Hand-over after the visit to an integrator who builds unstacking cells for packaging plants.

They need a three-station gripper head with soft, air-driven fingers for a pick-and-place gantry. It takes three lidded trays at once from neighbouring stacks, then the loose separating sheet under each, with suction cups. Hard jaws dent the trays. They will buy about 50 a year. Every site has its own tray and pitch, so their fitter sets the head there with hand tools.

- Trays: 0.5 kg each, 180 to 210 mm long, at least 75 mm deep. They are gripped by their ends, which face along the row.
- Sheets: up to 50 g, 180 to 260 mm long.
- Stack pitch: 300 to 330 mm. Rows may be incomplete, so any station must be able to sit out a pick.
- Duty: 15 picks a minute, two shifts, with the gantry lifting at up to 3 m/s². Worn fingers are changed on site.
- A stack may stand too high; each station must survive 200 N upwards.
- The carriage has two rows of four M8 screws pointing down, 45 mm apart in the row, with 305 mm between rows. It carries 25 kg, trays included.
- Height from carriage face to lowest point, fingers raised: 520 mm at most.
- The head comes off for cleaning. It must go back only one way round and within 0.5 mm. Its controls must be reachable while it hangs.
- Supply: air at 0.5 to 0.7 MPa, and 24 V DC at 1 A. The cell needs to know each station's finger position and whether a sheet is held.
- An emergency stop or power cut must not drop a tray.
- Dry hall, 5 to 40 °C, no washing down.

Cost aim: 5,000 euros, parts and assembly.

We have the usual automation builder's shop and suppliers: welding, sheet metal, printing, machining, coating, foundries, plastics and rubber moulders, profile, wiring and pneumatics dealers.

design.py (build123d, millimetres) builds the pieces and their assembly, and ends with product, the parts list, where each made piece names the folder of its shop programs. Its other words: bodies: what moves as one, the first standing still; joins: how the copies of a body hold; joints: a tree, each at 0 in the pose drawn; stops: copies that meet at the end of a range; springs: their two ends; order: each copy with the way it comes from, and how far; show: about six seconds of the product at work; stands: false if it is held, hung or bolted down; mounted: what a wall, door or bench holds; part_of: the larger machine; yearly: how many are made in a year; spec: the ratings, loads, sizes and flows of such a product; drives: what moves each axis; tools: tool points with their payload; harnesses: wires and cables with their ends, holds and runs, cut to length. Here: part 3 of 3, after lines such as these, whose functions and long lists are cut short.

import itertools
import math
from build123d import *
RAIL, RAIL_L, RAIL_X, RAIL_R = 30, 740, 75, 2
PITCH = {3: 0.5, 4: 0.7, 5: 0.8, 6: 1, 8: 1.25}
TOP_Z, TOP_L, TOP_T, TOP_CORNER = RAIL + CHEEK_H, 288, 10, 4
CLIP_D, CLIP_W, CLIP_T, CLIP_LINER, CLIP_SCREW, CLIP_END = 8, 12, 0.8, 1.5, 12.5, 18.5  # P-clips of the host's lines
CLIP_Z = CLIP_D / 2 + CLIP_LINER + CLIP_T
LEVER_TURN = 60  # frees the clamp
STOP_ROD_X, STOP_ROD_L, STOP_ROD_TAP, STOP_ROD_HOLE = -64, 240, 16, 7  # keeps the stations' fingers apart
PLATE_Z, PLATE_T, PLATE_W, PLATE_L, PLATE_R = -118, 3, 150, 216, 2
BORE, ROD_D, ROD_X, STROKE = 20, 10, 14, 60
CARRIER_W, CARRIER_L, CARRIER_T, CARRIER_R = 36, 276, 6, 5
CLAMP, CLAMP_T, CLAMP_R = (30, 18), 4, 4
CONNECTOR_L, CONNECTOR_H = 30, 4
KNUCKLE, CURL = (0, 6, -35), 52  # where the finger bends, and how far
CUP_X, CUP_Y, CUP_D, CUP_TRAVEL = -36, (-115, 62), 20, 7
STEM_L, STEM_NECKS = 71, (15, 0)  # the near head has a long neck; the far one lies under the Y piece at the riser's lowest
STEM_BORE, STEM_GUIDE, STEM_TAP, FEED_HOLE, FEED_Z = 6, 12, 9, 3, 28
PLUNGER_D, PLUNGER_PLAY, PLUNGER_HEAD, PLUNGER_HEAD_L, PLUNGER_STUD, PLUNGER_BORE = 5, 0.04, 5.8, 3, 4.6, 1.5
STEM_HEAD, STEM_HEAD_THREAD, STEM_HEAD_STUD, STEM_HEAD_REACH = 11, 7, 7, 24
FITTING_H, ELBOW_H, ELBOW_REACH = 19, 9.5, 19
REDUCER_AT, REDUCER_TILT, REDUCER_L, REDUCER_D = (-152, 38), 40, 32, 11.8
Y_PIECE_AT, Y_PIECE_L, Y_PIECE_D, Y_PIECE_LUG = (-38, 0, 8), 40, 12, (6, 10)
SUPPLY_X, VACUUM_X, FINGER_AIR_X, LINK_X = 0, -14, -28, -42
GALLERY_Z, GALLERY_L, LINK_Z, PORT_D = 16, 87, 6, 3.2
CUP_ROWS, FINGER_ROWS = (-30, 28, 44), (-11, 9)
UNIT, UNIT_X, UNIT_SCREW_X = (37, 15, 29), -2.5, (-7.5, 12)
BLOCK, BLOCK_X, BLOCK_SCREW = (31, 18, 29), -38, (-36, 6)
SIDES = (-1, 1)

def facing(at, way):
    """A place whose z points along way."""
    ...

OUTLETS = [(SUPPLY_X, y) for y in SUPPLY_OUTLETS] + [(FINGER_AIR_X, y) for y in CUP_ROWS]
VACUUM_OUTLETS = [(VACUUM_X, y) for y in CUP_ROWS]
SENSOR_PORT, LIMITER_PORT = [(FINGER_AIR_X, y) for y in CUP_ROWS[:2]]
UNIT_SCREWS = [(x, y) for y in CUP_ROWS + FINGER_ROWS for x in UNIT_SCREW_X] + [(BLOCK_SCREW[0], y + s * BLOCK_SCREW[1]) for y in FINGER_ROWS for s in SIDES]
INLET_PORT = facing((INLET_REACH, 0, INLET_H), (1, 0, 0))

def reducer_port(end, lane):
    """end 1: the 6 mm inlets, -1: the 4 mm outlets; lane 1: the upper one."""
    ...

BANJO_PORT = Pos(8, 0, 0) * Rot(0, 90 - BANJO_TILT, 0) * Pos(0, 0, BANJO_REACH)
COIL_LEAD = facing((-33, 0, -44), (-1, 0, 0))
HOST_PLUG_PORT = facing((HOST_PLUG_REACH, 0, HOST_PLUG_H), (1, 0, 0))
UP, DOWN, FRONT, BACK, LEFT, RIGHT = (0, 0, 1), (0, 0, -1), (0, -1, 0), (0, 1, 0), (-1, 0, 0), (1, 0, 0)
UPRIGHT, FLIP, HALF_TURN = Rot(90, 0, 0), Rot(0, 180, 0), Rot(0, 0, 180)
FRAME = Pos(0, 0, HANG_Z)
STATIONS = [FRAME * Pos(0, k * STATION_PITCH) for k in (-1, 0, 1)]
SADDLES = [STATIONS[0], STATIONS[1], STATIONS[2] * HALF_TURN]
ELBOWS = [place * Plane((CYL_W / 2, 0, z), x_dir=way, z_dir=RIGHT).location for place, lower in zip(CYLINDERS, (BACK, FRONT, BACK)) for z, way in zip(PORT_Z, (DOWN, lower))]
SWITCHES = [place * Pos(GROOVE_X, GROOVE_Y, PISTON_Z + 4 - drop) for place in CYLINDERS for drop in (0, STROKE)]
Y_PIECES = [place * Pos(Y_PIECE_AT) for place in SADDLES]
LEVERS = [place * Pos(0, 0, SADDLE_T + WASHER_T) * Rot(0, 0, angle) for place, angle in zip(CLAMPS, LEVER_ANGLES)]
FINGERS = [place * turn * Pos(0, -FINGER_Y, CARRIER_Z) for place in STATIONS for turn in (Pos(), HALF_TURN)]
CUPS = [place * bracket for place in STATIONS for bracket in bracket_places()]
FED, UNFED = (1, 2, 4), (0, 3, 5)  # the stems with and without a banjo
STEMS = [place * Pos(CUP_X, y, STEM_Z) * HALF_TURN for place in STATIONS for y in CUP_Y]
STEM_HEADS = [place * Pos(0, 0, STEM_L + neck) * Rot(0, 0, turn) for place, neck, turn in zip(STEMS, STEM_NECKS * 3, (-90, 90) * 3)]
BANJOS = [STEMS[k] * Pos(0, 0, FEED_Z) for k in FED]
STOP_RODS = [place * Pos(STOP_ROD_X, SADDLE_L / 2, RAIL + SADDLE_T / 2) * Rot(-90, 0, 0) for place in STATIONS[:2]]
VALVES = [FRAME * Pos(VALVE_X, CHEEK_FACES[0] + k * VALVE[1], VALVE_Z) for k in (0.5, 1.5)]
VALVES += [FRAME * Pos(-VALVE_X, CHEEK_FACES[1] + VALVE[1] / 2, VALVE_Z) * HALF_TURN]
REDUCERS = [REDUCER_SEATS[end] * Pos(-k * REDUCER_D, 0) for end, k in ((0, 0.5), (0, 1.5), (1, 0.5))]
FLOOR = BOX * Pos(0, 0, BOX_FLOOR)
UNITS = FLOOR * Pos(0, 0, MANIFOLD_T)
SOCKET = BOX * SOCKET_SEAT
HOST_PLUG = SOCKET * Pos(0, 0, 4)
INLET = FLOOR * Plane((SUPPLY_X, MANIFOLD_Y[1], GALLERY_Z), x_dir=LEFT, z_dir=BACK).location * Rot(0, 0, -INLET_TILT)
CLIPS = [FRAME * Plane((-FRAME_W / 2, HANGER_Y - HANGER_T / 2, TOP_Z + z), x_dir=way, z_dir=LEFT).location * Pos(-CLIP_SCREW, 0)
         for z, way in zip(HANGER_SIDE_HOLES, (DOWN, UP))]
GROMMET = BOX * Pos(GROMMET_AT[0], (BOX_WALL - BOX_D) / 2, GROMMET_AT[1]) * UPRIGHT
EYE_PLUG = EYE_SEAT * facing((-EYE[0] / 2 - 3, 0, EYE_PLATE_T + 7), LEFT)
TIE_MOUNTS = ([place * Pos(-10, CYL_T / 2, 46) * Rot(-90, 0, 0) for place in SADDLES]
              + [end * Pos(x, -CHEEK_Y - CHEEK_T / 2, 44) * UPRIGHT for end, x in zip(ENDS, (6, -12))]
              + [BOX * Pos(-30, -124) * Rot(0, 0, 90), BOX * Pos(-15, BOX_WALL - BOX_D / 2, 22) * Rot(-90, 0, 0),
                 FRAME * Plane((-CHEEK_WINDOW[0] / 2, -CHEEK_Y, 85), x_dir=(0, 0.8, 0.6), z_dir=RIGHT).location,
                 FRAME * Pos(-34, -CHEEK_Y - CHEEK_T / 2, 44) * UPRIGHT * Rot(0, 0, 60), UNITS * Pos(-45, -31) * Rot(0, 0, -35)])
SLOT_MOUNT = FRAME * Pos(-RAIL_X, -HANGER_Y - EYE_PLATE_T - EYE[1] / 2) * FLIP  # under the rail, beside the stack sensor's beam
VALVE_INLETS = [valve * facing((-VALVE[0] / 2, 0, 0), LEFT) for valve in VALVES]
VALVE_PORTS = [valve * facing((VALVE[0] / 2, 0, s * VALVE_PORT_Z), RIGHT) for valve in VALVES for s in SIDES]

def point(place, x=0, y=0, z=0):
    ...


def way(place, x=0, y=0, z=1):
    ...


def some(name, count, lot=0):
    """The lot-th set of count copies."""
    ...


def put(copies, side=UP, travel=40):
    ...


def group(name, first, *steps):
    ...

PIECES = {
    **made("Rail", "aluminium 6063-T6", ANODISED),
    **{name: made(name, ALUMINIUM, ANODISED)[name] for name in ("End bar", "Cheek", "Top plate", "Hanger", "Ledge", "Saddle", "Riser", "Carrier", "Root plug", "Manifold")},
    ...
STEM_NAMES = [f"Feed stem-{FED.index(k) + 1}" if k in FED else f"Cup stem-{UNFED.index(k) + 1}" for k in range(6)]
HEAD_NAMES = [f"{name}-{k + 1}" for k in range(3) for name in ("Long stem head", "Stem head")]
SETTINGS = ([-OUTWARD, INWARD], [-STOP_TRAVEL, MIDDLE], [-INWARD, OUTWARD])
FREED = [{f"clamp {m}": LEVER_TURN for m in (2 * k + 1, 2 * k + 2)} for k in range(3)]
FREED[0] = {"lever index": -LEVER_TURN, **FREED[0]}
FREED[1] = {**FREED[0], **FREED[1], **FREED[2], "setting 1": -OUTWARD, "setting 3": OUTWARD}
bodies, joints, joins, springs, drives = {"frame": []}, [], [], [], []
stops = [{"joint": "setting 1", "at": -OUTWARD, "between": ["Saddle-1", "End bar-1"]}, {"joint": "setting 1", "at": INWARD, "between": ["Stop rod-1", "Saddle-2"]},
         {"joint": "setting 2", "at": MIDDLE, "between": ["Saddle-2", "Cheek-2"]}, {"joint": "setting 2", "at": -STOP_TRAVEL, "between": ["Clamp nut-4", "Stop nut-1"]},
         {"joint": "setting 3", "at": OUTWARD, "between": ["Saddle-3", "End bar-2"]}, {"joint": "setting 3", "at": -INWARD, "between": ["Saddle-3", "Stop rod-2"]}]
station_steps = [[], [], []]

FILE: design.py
for k, (station, saddle_place) in enumerate(zip(STATIONS, SADDLES)):
    n, pair = k + 1, (2 * k + 1, 2 * k + 2)
    ones, twos, fours = [lambda *names, count=count: [copy for name in names for copy in some(name, count, k)] for count in (1, 2, 4)]
    stop_parts = ones("Stop rod") if k < len(STOP_RODS) else []
    bodies[f"station {n}"] = (
        ones("Saddle", "Riser", "Cylinder barrel", "Y piece", "Y screw", "Press plate", "Cup stem", "Feed stem", "Long stem head", "Stem head", "Banjo", "Band clamp", "Tie mount") + stop_parts
        + twos("Clamp nut", "Lever washer", "Riser washer", "Riser screw", "Rod bush", "Cylinder screw", "Cylinder elbow", "Reed switch",
               "Cup foot", "Cup arm", "Long nut", "Stem nut", "Cup spring")
        + fours("Post", "Seat washer", "Post washer", "Post screw", "Post nut", "Post sleeve", "Plate screw", "Foot screw", "Arm screw"))
    bodies[f"carrier {n}"] = (
        ones("Carrier", "Cylinder rods") + fours("Root screw")
        + twos("Piston magnet", "Piston seal", "Carrier screw", "Finger housing", "Root plug", "Clamp block", "Finger connector"))
    joints += [
        {"name": f"setting {n}", "type": "slide", "on": "frame", "moves": f"station {n}", "at": point(station, z=RAIL), "axis": BACK, "range": SETTINGS[k],
         "after": FREED[k], "holds_by": [f"Saddle-{n}", "Rail-2"]},
        {"name": f"stroke {n}", "type": "slide", "on": f"station {n}", "moves": f"carrier {n}", "at": point(station, ROD_X), "axis": DOWN, "range": [0, STROKE]}]
    stops += [{"joint": f"stroke {n}", "at": at, "between": ones("Cylinder rods", "Cylinder barrel")} for at in (0, STROKE)]
    drives.append({"joint": f"stroke {n}", "by": ones("Cylinder barrel", "Cylinder rods"), "rated": 236, "peak": 236, "speed": 300})  # lifting, at 5 bar
    joins += [[f"Banjo-{n}", f"Feed stem-{n}", "press"],  # its two O-rings grip the stem
              [f"Band clamp-{n}", f"Feed stem-{n}", "clamp"], [f"Tie mount-{n}", f"Cylinder barrel-{n}", "glue"]]

    for m in pair:
        stem, toward_foot = STEMS[m - 1], way(CUPS[m - 1], 1, 0, 0)
        bodies[f"lever {m}"] = [f"Lever stud-{m}", f"Lever handle-{m}"]
        bodies[f"bellows {m}"] = [f"Finger-{m}"]
        bodies[f"plunger {m}"] = [f"Plunger-{m}", f"Cup nipple-{m}", f"Suction cup-{m}"]
        joints += [
            # One swing frees the clamp; by ratcheting, the lever screws right out
            {"name": f"clamp {m}", "type": "screw", "on": f"station {n}", "moves": f"lever {m}", "at": point(LEVERS[m - 1]), "axis": UP, "pitch": PITCH[6], "range": [0, LEVER_TURN],
             **({"after": {"lever index": -LEVER_TURN}} if m == 2 else {})},
            # The finger bends along its whole length, from open, as it is moulded, to shut at 1 bar
            {"name": f"finger {m}", "type": "hinge", "on": f"carrier {n}", "moves": f"bellows {m}", "at": point(FINGERS[m - 1], *KNUCKLE),
             "axis": way(FINGERS[m - 1], *RIGHT), "range": [0, CURL], "flexes": f"Finger-{m}"},
            {"name": f"cup {m}", "type": "slide", "on": f"station {n}", "moves": f"plunger {m}", "at": point(stem), "axis": UP, "range": [0, CUP_TRAVEL]}]
        stops += [{"joint": f"cup {m}", "at": 0, "between": [f"Plunger-{m}", STEM_NAMES[m - 1]]},
                  {"joint": f"cup {m}", "at": CUP_TRAVEL, "between": [f"Cup nipple-{m}", STEM_NAMES[m - 1]]},
                  {"joint": f"clamp {m}", "at": 0, "between": [f"Lever stud-{m}", f"Lever washer-{m}"]}]
        springs.append({"copy": f"Cup spring-{m}", "from": [f"station {n}", point(stem, z=STEM_L - STEM_HEAD_STUD)],
                        "to": [f"plunger {m}", point(stem, z=STEM_GUIDE + PLUNGER_HEAD_L)]})
        # The finger is its own actuator: air in its folds bends it against the housing
        drives.append({"joint": f"finger {m}", "by": [f"Finger housing-{m}", f"Finger-{m}"], "rated": 0.55, "peak": 0.55, "speed": 190})  # 11 N at the tip
        joins += [[f"Finger-{m}", f"Root plug-{m}", "press"],  # squeezed between plug and housing, and hung by its bead
                  [f"Reed switch-{m}", f"Cylinder barrel-{n}", "clamp"], [f"Rod bush-{m}", f"Cylinder barrel-{n}", "press"]]
        station_steps[k] += [
            group(f"finger module {m}", f"Finger-{m}", put(f"Root plug-{m}"), put(f"Finger housing-{m}"), put(some("Root screw", 2, m - 1))),
            group(f"cup holder {m}", STEM_NAMES[m - 1], put(f"Long nut-{m}", DOWN), *[put(f"Banjo-{n}", UP, 80), put(f"Band clamp-{n}", UP, 80)] * (m - 1 in FED),
                  put(f"Plunger-{m}", UP, 110), put(f"Cup arm-{m}", DOWN), put(f"Stem nut-{m}", DOWN), put([f"Cup nipple-{m}", f"Suction cup-{m}"], DOWN),
                  put(f"Cup spring-{m}", UP, 90), put(HEAD_NAMES[m - 1]), put(f"Cup foot-{m}", toward_foot), put(some("Arm screw", 2, m - 1), toward_foot))]

    rear, port_side, lug_side = way(saddle_place, *BACK), way(saddle_place, *RIGHT), way(saddle_place, *LEFT)
    station_steps[k] += [
        group(f"plate {n}", ones("Press plate"), put(fours("Post sleeve")), put(fours("Plate screw"), DOWN), *[put(f"@cup holder {m}") for m in pair],
              put(fours("Foot screw"), DOWN), put(fours("Post nut")), put(fours("Post")), put(fours("Seat washer"))),
        group(f"station {n}", ones("Saddle"), put(ones("Riser"), UP, 50), put(twos("Riser washer"), rear, 60), put(twos("Riser screw"), rear, 70),
              put(ones("Cylinder barrel", "Cylinder rods") + twos("Rod bush", "Piston magnet", "Piston seal"), rear, 60), put(twos("Cylinder screw"), rear, 60),
              put(f"Reed switch-{pair[1]}", UP, 100), put(f"Reed switch-{pair[0]}"), put(ones("Tie mount"), rear), put(twos("Cylinder elbow"), port_side),
              put(ones("Y piece"), lug_side), put(ones("Y screw"), lug_side), *[put(copy, rear, STOP_ROD_L) for copy in stop_parts]),
        group(f"carrier {n}", ones("Carrier"), *[put(f"@finger module {m}", DOWN) for m in pair], put(twos("Clamp block")), put(twos("Finger connector"))),
        put(f"@station {n}", FRONT if n == 1 else UP, 340 if n == 1 else 100),  # the near one slides on, its stop rod through the cheek
        put(f"@carrier {n}", DOWN), put(twos("Carrier screw"), DOWN), {"put": [f"@plate {n}"], "path": [lug_side, [0, 0, -160]]},  # 1 mm aside, past the Y piece
        put(fours("Post washer")), put(fours("Post screw")), put(twos("Lever washer")), *[put([f"Lever stud-{m}", f"Lever handle-{m}"]) for m in pair]]

# The handle that points at its cylinder is lifted off its teeth and set back before it frees the clamp.
bodies["handle 2"] = [bodies["lever 2"].pop()]
joints.append({"name": "lever index", "type": "hinge", "on": "lever 2", "moves": "handle 2", "at": point(LEVERS[1]), "axis": UP, "range": [-LEVER_TURN, 0]})
# One passage of each kind: the two galleries, a finger, and a cup stem, whose 0.6 bar is vacuum.
flows = [{"of": "air", "bar": bar, "in": point(FLOOR, x, CUP_ROWS[2], GALLERY_Z), "out": point(FLOOR, x, CUP_ROWS[0], -2), "bore": 2} for bar, x in ((7, SUPPLY_X), (1, FINGER_AIR_X))]
flows += [{"of": "air", "bar": 1, "in": point(FINGERS[0], z=CARRIER_T), "out": point(FINGERS[0], z=KNUCKLE[2] - 10), "bore": 3},
          {"of": "air", "bar": 0.6, "in": point(STEMS[0], z=-CUP_TRAVEL - 9), "out": point(STEMS[0], z=STEM_L), "bore": 1.2}]
joins += [["Tie mount-4", "Cheek-1", "glue"], ["Tie mount-8", "Cheek-1", "glue"], ["Tie mount-5", "Cheek-2", "glue"], ["Tie mount-6", "Top plate-1", "glue"],
          ["Grommet-1", "Controller base-1", "snap"], ["Lead bush-1", "Controller base-1", "snap"], ["Tie mount-7", "Controller base-1", "glue"],
          ["Tie mount-9", "Cheek-1", "glue"], ["Tie mount-10", "Manifold-1", "glue"], ["Slot mount-1", "Rail-1", "snap"]]

# Screws that have no spring washer, but for the cover's, are set with medium thread locker, and the cup nipples with thread sealant.
# The stop rods are set to length with high-strength locker. The M8 screws are tightened to 12 N m.
ORDER = [
    {"put": ["End bar-2"]}, put(some("Rail", 2), FRONT), put(some("End washer", 2, 1), BACK), put(some("End screw", 2, 1), BACK),
    *[put(nuts, FRONT, RAIL_L) for nuts in (some("Clamp nut", 2, 2), some("Cheek nut", 2, 1), some("Clamp nut", 2, 1), ["Stop nut-1"],
                                            some("Cheek nut", 2), some("Clamp nut", 2), some("Reducer nut", 2))],
    put("Stop screw-1"), put("Slot mount-1", DOWN), *station_steps[1],
    group("near cheek", "Cheek-1", *[put([f"Valve body-{n}", f"Valve coil-{n}"], BACK) for n in (1, 2)], put(some("Valve pair screw", 2), BACK, 50),
          put(some("Check fitting", 2), LEFT), put(some("Exhaust throttle", 4), LEFT), put(some("Valve fitting", 4), RIGHT), put(["Tie mount-4", "Tie mount-9"], FRONT), put("Tie mount-8", RIGHT, 20)),
    group("far cheek", "Cheek-2", put(["Valve body-3", "Valve coil-3"], BACK), put(some("Valve screw", 2), BACK),
          put("Check fitting-3", RIGHT), put(some("Exhaust throttle", 2, 2), RIGHT), put(some("Valve fitting", 2, 2), LEFT), put("Tie mount-5", BACK)),
    put("@near cheek", UP, 100), {"put": ["@far cheek"], "path": [[0, STOP_ROD_L, 0], [0, 0, 100]]},
    put("Twin reducer-1", LEFT), put("Twin reducer-2", LEFT), put("Reducer pair screw-1", LEFT), put("Twin reducer-3", RIGHT), put("Reducer screw-1", RIGHT),
    *station_steps[2], *station_steps[0],
    put("End bar-1", FRONT), put(some("End washer", 2), FRONT), put(some("End screw", 2), FRONT),
    *[{"put": [f"{name}-{n}" for n in feet], "path": [[0, 0, 22], [s * 60, 0, 0]]} for name in ("Cheek washer", "Cheek screw") for s, feet in zip(SIDES, ((1, 4), (2, 3)))],
    group("top", "Top plate-1", put(some("Bow handle", 2)), put(some("Handle screw", 4), DOWN), put("Tie mount-6")),
    put("@top"), put(some("Top screw", 4)),
    group("air block", "Manifold-1", put(some("Link plug", 2), LEFT), put(some("Vacuum fitting", 3), DOWN), put(some("Outlet fitting", 6), DOWN),
          put("Pressure sensor-1"), put("Vacuum limiter-1"), put("Tie mount-10"),
          put(some("Cup ejector", 3) + ["Regulator-1", "Grip valve-1", "Finger valve-1", "Finger ejector-1"]), put(some("Unit screw", len(UNIT_SCREWS)), UP, 60)),
    group("controller", "Controller base-1", put("Host socket-1", LEFT), put("Socket nut-1", RIGHT, 20), put("Grommet-1", FRONT), put(some("Standoff", 4), UP, 50),
          put("Lead bush-1", UP, 60), put("Tie mount-7", BACK, 20), put("@air block", UP, 70), put(some("Manifold screw", 4), DOWN), put("Relief valve-1", BACK), put("Air inlet-1", BACK)),
    put("@controller", UP, 70), put(some("Floor screw", 4), UP, 60), put("Board-1", UP, 60), put(some("Board screw", 4), UP, 60),
    put("Controller cover-1", UP, 60), put(some("Cover screw", 4), UP, 70),
    *[group(f"hanger {k + 1}", f"Hanger-{k + 1}", put(f"Ledge-{k + 1}", DOWN), put(some("Hanger screw", 4, k), DOWN), put(pin, DOWN), put(some("Flange screw", 2, k), DOWN))
      for k, pin in enumerate(("Locating pin-1", "Key pin-1"))],
    *[{"put": [f"@hanger {k + 1}"], "path": [[0, 0, -TOP_T], [0, s * 60, 0]]} for k, s in enumerate(SIDES)],
    put(some("Ledge washer", 4)), put(some("Ledge screw", 4)),
    put("Host plug-1", LEFT), put(some("P-clip", 2), LEFT), put(some("Clip screw", 2), LEFT),
    put("Sensor plate-1", FRONT), put(some("Sensor plate screw", 2), FRONT), put("Photo sensor-1", FRONT), put(some("Sensor screw", 2), FRONT), put(["Sensor plug-1", "Sensor plug nut-1"], LEFT),
]


# ---------------------------------------------------------------- hoses and wires
# Air, 5 to 7 bar from the host's soft-start valve: inlet and supply gallery, then
#   cylinders: a non-return valve, a latching 5/2 valve, and a needle in each exhaust, which sets that direction's speed;
#   cups: an ejector for each station, which sucks until RELEASE and that station's RAISE are both given;
#   fingers: the regulator (+1 bar) and after it the 2/2 grip valve, or the 3/2 valve and the ejector with its shut-off,
#   whose vacuum the limiter holds at -0.2 bar.
# +24V, 0.3 A from the host socket through F1: cup ejectors (J6 to J8), pressure sensor (J9), stack sensor (J10)
#   and reed switches (J2, J3), each on its own line to the host.
# +24V_SAFE, 0.4 A from the host socket through F2: cylinder valves (J2, J3) and finger valves (J4, J5). Q1 to Q11 switch the coils,
#   and a gate passes RELEASE to an ejector's coil only while its station's RAISE is on.
# The host's stop button cuts +24V_SAFE. Without current the carriers stay at their ends, the finger gallery stays shut and the cups suck;
#   without air the non-return valves keep the cylinders charged. The head works inside the host's guard.


def at(*points):
    return [point(FRAME, *p) for p in points]


def port(copy, place, out=0, by="fitting"):
    return {"on": copy, "by": by, "at": point(place, z=out), "out": way(place)}


def board_plug(ref):
    return {"board": "Board-1", "ref": ref, "keyed": "numbered sleeve, and a lead that reaches only its own socket"}


def tie(n, along):
    return {"tie": f"Tie mount-{n}", "at": point(TIE_MOUNTS[n - 1], z=8), "along": along}


def tube(d, colour, start, end):
    return {"kind": f"{colour} PU hose {d}x{4 if d == 6 else 2.5}", "d": d, "colour": colour, "from": start, "to": end}


def hose(name, d, colour, start, end, points):
    return {"name": name, "ends": {"a": start, "b": end}, "runs": [["a", HOSE_LENGTHS[name[:-2]][int(name[-1]) - 1], *points, "b"]], "cables": [tube(d, colour, "a", "b")]}


def tied_loop(name, middle, along):
    """The hoses from valves to reducers, tied together in their middle."""
    place = FRAME * facing(middle, along)
    return {"name": name, "ends": {}, "holds": {hold: {"at": point(place, z=s * LOOP_TIED / 2), "along": way(place)} for s, hold in zip(SIDES, ("upper", "lower"))},
            "runs": [{"via": ["upper", LOOP_TIED, "lower"], "cover": "white ties"}], "cables": []}


def bow(end, hold, fullness):
    """Length and way of an even bend from a port to a hold, which it meets from behind if fullness is negative."""
    start, stop = Vector(end["at"]), Vector(hold["at"])
    reach = fullness * (stop - start).length
    curve = Bezier(start, start + abs(reach) * Vector(end["out"]), stop + reach * Vector(hold["along"]), stop)
    return [round(curve.length), *[point(Pos(curve @ (k / 4))) for k in (1, 2, 3)]]


def lead(name, start, ref, length, points, nets, **dress):
    """A unit's own wires, crimped into a plug for the board."""
    return {"name": name, "after": "Board screw-1", "ends": {"a": start, "b": board_plug(ref)}, "runs": [{"via": ["a", length, *points, "b"], **dress}],
            "wires": [[net, f"a.{k + 1}", f"b.{k + 1}", f"AWG26 {colour}", 0.65 if ref == "J1" and colour != "white" else 0.05] for k, (net, colour) in enumerate(nets)]}


def unit_cables(starts, net_lists):
    """The leads of coils and switches, which fill the pins of the board's plug in turn."""
    pins = itertools.count(1)
    return [{"kind": f"{len(nets)}x0.14 cable", "d": 2.8 if len(nets) == 2 else 3, "from": start, "to": "board",
             "cores": [[net, str(k + 1), str(next(pins)), colour, 0.1] for k, (net, colour) in enumerate(zip(nets, ("brown", "blue", "black")))]}
            for start, nets in zip(starts, net_lists)]


def host_line(name, n, start, length, points, cable):
    """From the controller through a P-clip on the far hanger, and on to the gantry's chain."""
    return {"name": name, "ends": {"a": start, "b": {"by": "open", "at": point(Pos(0, HOST_TAIL) * CLIPS[n - 1], z=CLIP_Z), "out": FRONT}},
            "holds": {"clip": {"by": f"P-clip-{n}", "at": point(CLIPS[n - 1], z=CLIP_Z), "along": BACK}},
            "runs": [["a", length, *points, "clip", HOST_TAIL, "b"]], "cables": [{**cable, "d": CLIP_D, "from": "a", "to": "b"}]}


HOSE_LENGTHS = {"Valve supply": (69, 70, 100), "Finger feed": (100, 275, 335), "Front finger": (175, 175, 175), "Rear finger": (146, 140, 146),
                "Vacuum feed": (145, 312, 315), "Cup link": (132, 132, 132), "Lower line": (245, 318, 245), "Raise line": (175, 208, 175)}
SUPPLY_WAYS = (at((2, -36, 146), (12, -51, 129)), at((2, -17, 146), (12, -33, 129)), at((1, 46, 150), (6, 62, 132), (-4, 82, 126)))
FINGER_WAYS = (["t", 245, *at((-18, -100, 54), (4, -145, 38), (2, -185, 46), (-26, -218, 38), (-38, -245, 17))],
               at((-27, 36, 140), (-24, 64, 106), (-25, 92, 96), (-42, 122, 68), (-50, 100, 26), (-42, 68, 14)),
               at((-26, 54, 146), (-15, 82, 140), (-6, 125, 95), (20, 152, 40), (46, 198, 16), (41, 242, 14)))
VACUUM_WAYS = ([*at((-14, -34, 145), (-18, -52, 100), (-24, -76, 64)), "sill", 120, *at((-48, -102, 12), (-62, -130, -8)), "t", 128, *at((-84, -212, -8), (-80, -240, -34))],
               at((-18, 22, 146), (-34, -4, 128), (-46, -45, 90), (-50, -56, 40), (-52, -80, 5), (-60, -110, -30)),
               at((-14, 52, 144), (-13, 76, 114), (-26, 135, 90), (-38, 165, 30), (-52, 185, -5), (-62, 190, -35)))
LOOP_TIED, HOST_TAIL = 16, 30
harnesses = [tied_loop("Near valve loop", (107, -89, 86), (-0.65, -0.55, -0.5)), tied_loop("Far valve loop", (-106, 100, 74), (0.7, 0.25, -0.65))]

for k, place in enumerate(SADDLES):
    n, loop, step = k + 1, harnesses[k // 2], k % 2
    near = lambda *points, place=place: [point(place, *p) for p in points]
    outlet = lambda name, number, spot: port(f"{name}-{number}", FLOOR * Pos(*spot) * FLIP, FITTING_H)
    y_port = lambda y, z: port(f"Y piece-{n}", Y_PIECES[k] * facing((0, y, z), BACK if y else FRONT))
    fingers = [port(f"Finger connector-{m + 1}", FINGERS[m], CARRIER_T + CLAMP_T + CONNECTOR_H) for m in (2 * k, 2 * k + 1)][::-1 if k == 2 else 1]
    heads = [port(HEAD_NAMES[m], STEM_HEADS[m] * facing((STEM_HEAD_REACH, 0, 5), RIGHT)) for m in (2 * k, 2 * k + 1)]
    harnesses += [
        hose(f"Valve supply {n}", 6, "blue", outlet("Outlet fitting", n, OUTLETS[k]), port(f"Check fitting-{n}", VALVE_INLETS[k], FITTING_H), SUPPLY_WAYS[k]),
        hose(f"Finger feed {n}", 6, "blue", outlet("Outlet fitting", n + 3, OUTLETS[k + 3]), y_port(Y_PIECE_L, Y_PIECE_D / 2), FINGER_WAYS[k]),
        hose(f"Front finger {n}", 6, "blue", y_port(0, 0), fingers[0], near((-38, -30, -3), (-34, -62, -16), (-20, -92, -4), (-5, -112, 8), (0, -121, -8))),
        hose(f"Rear finger {n}", 6, "blue", y_port(Y_PIECE_L, -Y_PIECE_D / 2), fingers[1], near((-34, 68, 6), (-18, 96, 24), (-3, 117, 10))),
        hose(f"Vacuum feed {n}", 4, "light blue", outlet("Vacuum fitting", n, VACUUM_OUTLETS[k]), port(f"Banjo-{n}", BANJOS[k] * BANJO_PORT), VACUUM_WAYS[k]),
        hose(f"Cup link {n}", 4, "light blue", *heads, [point(STATIONS[k], CUP_X - 2, -26, -26)])]
    for m, (name, colour, lane) in enumerate((("Lower", "clear", 1), ("Raise", "light blue", -1))):
        fitting, x = 2 * k + m, RAIL_X - RAIL / 2 - (step + 0.5) * REDUCER_D
        run = ([(x - 6, 110, 8), (30, 70, 22), (40, 30, 18), (42, 6, 34), (42, 0, 60)], [(x - 6, 112, 0), (30, 70, -8), (41, 36, 0)],
               [(36, -188, 16), (14, -182, 6), (14, -140, 2), (30, -70, 0), (38, -22, 8), (42, -2, 30)], [(36, -178, 6), (18, -172, -6), (20, -130, -8), (36, -60, -2)])[2 * step + m]
        harnesses.append(hose(f"{name} line {n}", 4, colour, port(f"Twin reducer-{n}", REDUCERS[k] * reducer_port(-1, lane)),
                              port(f"Cylinder elbow-{2 * k + m + 1}", ELBOWS[2 * k + m] * facing((ELBOW_REACH, 0, ELBOW_H), RIGHT)), near(*run)))
        a, b = f"valve{fitting}", f"reducer{fitting}"
        loop["ends"] |= {a: port(f"Valve fitting-{fitting + 1}", VALVE_PORTS[fitting], FITTING_H), b: port(f"Twin reducer-{n}", REDUCERS[k] * reducer_port(1, lane))}
        loop["runs"] += [[a, *bow(loop["ends"][a], loop["holds"]["upper"], -0.6), "upper"], [b, *bow(loop["ends"][b], loop["holds"]["lower"], (0.4, 0.5)[k // 2]), "lower"]]
        loop["cables"].append(tube(6, colour, a, b))

named = {harness["name"]: harness for harness in harnesses}
named["Finger feed 1"]["holds"] = {"t": tie(8, (-0.2, 0.75, 0.6))}  # clear of the middle station, and aimed away from the stack sensor's beam
named["Vacuum feed 1"]["holds"] = {"sill": tie(9, (0.5, 0, 0.87)), "t": {"tie": "Slot mount-1", "at": point(SLOT_MOUNT, z=7), "along": BACK}}

UNIT_LEAD = facing((UNIT_X + UNIT[0] / 2, 0, 20), RIGHT)
POWER = [("+24V", "brown"), ("GND", "blue")]
CHANNELS = ["GRIP", "SPREAD", "RELEASE", *[f"{name}{k + 1}" for k in range(3) for name in ("LOWER", "RAISE")]]
REED_NETS = [("+24V", f"{name}{k + 1}") for k in range(3) for name in ("UP", "DOWN")]
COIL_NETS = [("+24V_SAFE", f"COIL_LOWER{k + 1}", f"COIL_RAISE{k + 1}") for k in range(3)]
HOST_NETS = ["+24V_IN", "GND", "+24V_STOP", "GND", "VAC1", "VAC2", "VAC3", "PRESSURE", "STACK", *[net for _, net in REED_NETS], *CHANNELS]
REEDS = [port(f"Reed switch-{k + 1}", place * facing((0, 5, 8), BACK), by="lead") for k, place in enumerate(SWITCHES)]
COILS = [port(f"Valve coil-{k + 1}", place * COIL_LEAD, by="lead") for k, place in enumerate(VALVES)]


def reed_runs(n):
    return [[f"up{n}", 88, point(SADDLES[n - 1], 16, 28, 96), point(SADDLES[n - 1], 10, 23, 66), f"t{n}"], [f"down{n}", 54, point(SADDLES[n - 1], 14, 29, 44), f"t{n}"]]


harnesses += [
    host_line("Host air", 1, port("Air inlet-1", INLET * INLET_PORT), 145, at((-58, 76, 189), (-92, 94, 189)), {"kind": "blue PU hose 8x5", "colour": "blue"}),
    host_line("Host cable", 2, port("Host plug-1", HOST_PLUG * HOST_PLUG_PORT, by="mould"), 150, [], {"kind": "24x0.14 screened robot cable", "amps": 0.7}),
    {**lead("Host leads", port("Host socket-1", SOCKET * FLIP, 12, "lead"), "J1", 36, ["t", 175, *at((-30, -44, 230), (-12, -46, 256), (25, -40, 258), (55, -18, 244))],
            [(net, "brown" if "+" in net else "blue" if net == "GND" else "white") for net in HOST_NETS], cover="braid"), "holds": {"t": tie(10, (0.8, -0.55, 0.2))}},
    lead("Grip valve lead", port("Grip valve-1", UNITS * Pos(FINGER_AIR_X, FINGER_ROWS[0]), BLOCK[2], "lead"), "J4", 110, at((-14, -2, 252), (8, 0, 250), (29, -8, 236)),
         [("+24V_SAFE", "brown"), ("COIL_GRIP", "black")]),
    lead("Finger valve lead", port("Finger valve-1", UNITS * Pos(0, FINGER_ROWS[1]) * UNIT_LEAD, by="lead"), "J5", 45, [], [("+24V_SAFE", "brown"), ("COIL_SPREAD", "black")]),
    *[lead(f"Ejector lead {k + 1}", port(f"Cup ejector-{k + 1}", UNITS * Pos(0, y) * UNIT_LEAD, by="lead"), f"J{k + 6}", 50, [],
           [*POWER, (f"COIL_RELEASE{k + 1}", "black"), (f"VAC{k + 1}", "white")]) for k, y in enumerate(CUP_ROWS)],
    lead("Pressure lead", port("Pressure sensor-1", UNITS * Pos(*SENSOR_PORT), 26, "lead"), "J9", 140, at((-26, -20, 257), (-6, 4, 259), (34, 5, 244)), [*POWER, ("PRESSURE", "white")]),
    {"name": "Photo sensor cable", "after": "Board screw-1",
     "ends": {"a": {**port("Photo sensor-1", EYE_PLUG, 30, "M8 4"), "drawn": "Sensor plug-1", "after": "Sensor plug-1"}, "b": {**board_plug("J10"), "fitted_in_place": True}},
     "holds": {"t": tie(6, RIGHT), "wall": {"by": "Grommet-1", "at": point(GROMMET), "along": BACK}},
     "runs": [["a", 145, *at((-126, -156, 184), (-105, -132, 200), (-60, -124, 192)), "t", 102, *at((15, -112, 198)), "wall", 80, *at((34, -36, 228)), "b"]],
     "cables": [{"kind": "3x0.14 cable", "d": 3.5, "from": "a", "to": "b", "cores": [["+24V", "1", "1", "brown", 0.05], ["GND", "3", "2", "blue", 0.05], ["STACK", "4", "3", "black", 0.01]]}]},
    {"name": "Near harness", "after": "Board screw-1",
     "ends": {"board": board_plug("J2"), "coil1": COILS[0], "coil2": COILS[1], "up1": REEDS[0], "down1": REEDS[1]},
     "holds": {"fork": {"at": point(FRAME, -15, -54, 125), "along": UP}, "box": tie(7, UP), "t": tie(4, RIGHT), "t1": tie(1, RIGHT)},
     "runs": [{"via": ["board", 126, *at((36, -30, 240), (5, -48, 238)), "box", 80, "fork", 106, *at((-15, -74, 85), (-11, -84, 54)), "t"], "cover": "spiral"},
              ["coil1", 75, *at((0, -56, 90)), "fork"], ["coil2", 80, *at((0, -44, 90)), "fork"],
              ["t", 272, *at((26, -110, 36), (26, -180, 22), (10, -230, 38), (-24, -262, 48)), "t1"], *reed_runs(1)],
     "cables": unit_cables(("coil1", "coil2", "up1", "down1"), COIL_NETS[:2] + REED_NETS[:2])},
    {"name": "Far harness", "after": "Board screw-1",
     "ends": {"board": {**board_plug("J3"), "fitted_in_place": True}, "coil3": COILS[2], "up2": REEDS[2], "down2": REEDS[3], "up3": REEDS[4], "down3": REEDS[5]},
     "holds": {"t": tie(5, UP), "t2": tie(2, RIGHT), "t3": tie(3, RIGHT)},
     "runs": [{"via": ["board", 260, *at((56, 36, 232), (38, 45, 232), (32, 48, 200), (32, 48, 170), (26, 54, 140), (14, 78, 95)), "t"], "cover": "spiral"},
              ["coil3", 90, *at((-8, 85, 80), (8, 85, 66)), "t"],
              ["t", 150, *at((12, 76, 10), (0, 50, 4), (-20, 30, 30)), "t2"], ["t", 262, *at((14, 104, 18), (16, 170, 40), (20, 260, 48)), "t3"], *reed_runs(2), *reed_runs(3)],
     "cables": unit_cables(("coil3", "up2", "down2", "up3", "down3"), COIL_NETS[2:] + REED_NETS[2:])},
]


def every(name, count, value):
    return {f"{name} {n + 1}": value for n in range(count)}


product = {
    "name": "Three-station soft-finger gripper head",
    "yearly": 50,
    "part_of": "pick-and-place gantry",
    "stands": False,
    "mounted": some("Hanger", 2),
    "pieces": PIECES,
    "bodies": bodies,
    "joins": joins,
    "joints": joints,
    "stops": stops,
    "springs": springs,
    "drives": drives,
    "tools": [{"on": f"Carrier-{k + 1}", "at": point(station, z=PLATE_Z - PLATE_T), "payload_kg": 0.5} for k, station in enumerate(STATIONS)],
    "order": ORDER,
    "harnesses": harnesses,
    # The gantry sets the plates on the work, which pushes the cups home; the fingers go down, grip, let go and return.
    "show": [{"move": every("cup", 6, CUP_TRAVEL), "seconds": 1}, {"move": every("stroke", 3, STROKE), "seconds": 1},
             {"move": every("finger", 6, CURL), "seconds": 1}, {"move": every("finger", 6, 0), "seconds": 1},
             {"move": every("stroke", 3, 0), "seconds": 1}, {"move": every("cup", 6, 0), "seconds": 1}],
    "spec": {"grams": 16000,
             "volts": 24, "watts": 15, "flows": flows, "mates": [[hanger, "M8"] for hanger in some("Hanger", 2)],
             "loads": [{"in": "Manifold-1", "bar": 7}, {"in": "Finger-1", "bar": 1},
                       {"on": "Press plate-1", "newtons": 200, "way": UP, "at": point(STATIONS[0], z=PLATE_Z - PLATE_T)},
                       {"on": "Carrier-1", "newtons": 220, "way": UP, "at": point(FINGERS[0])}]},  # half a cylinder's thrust at 7 bar
}
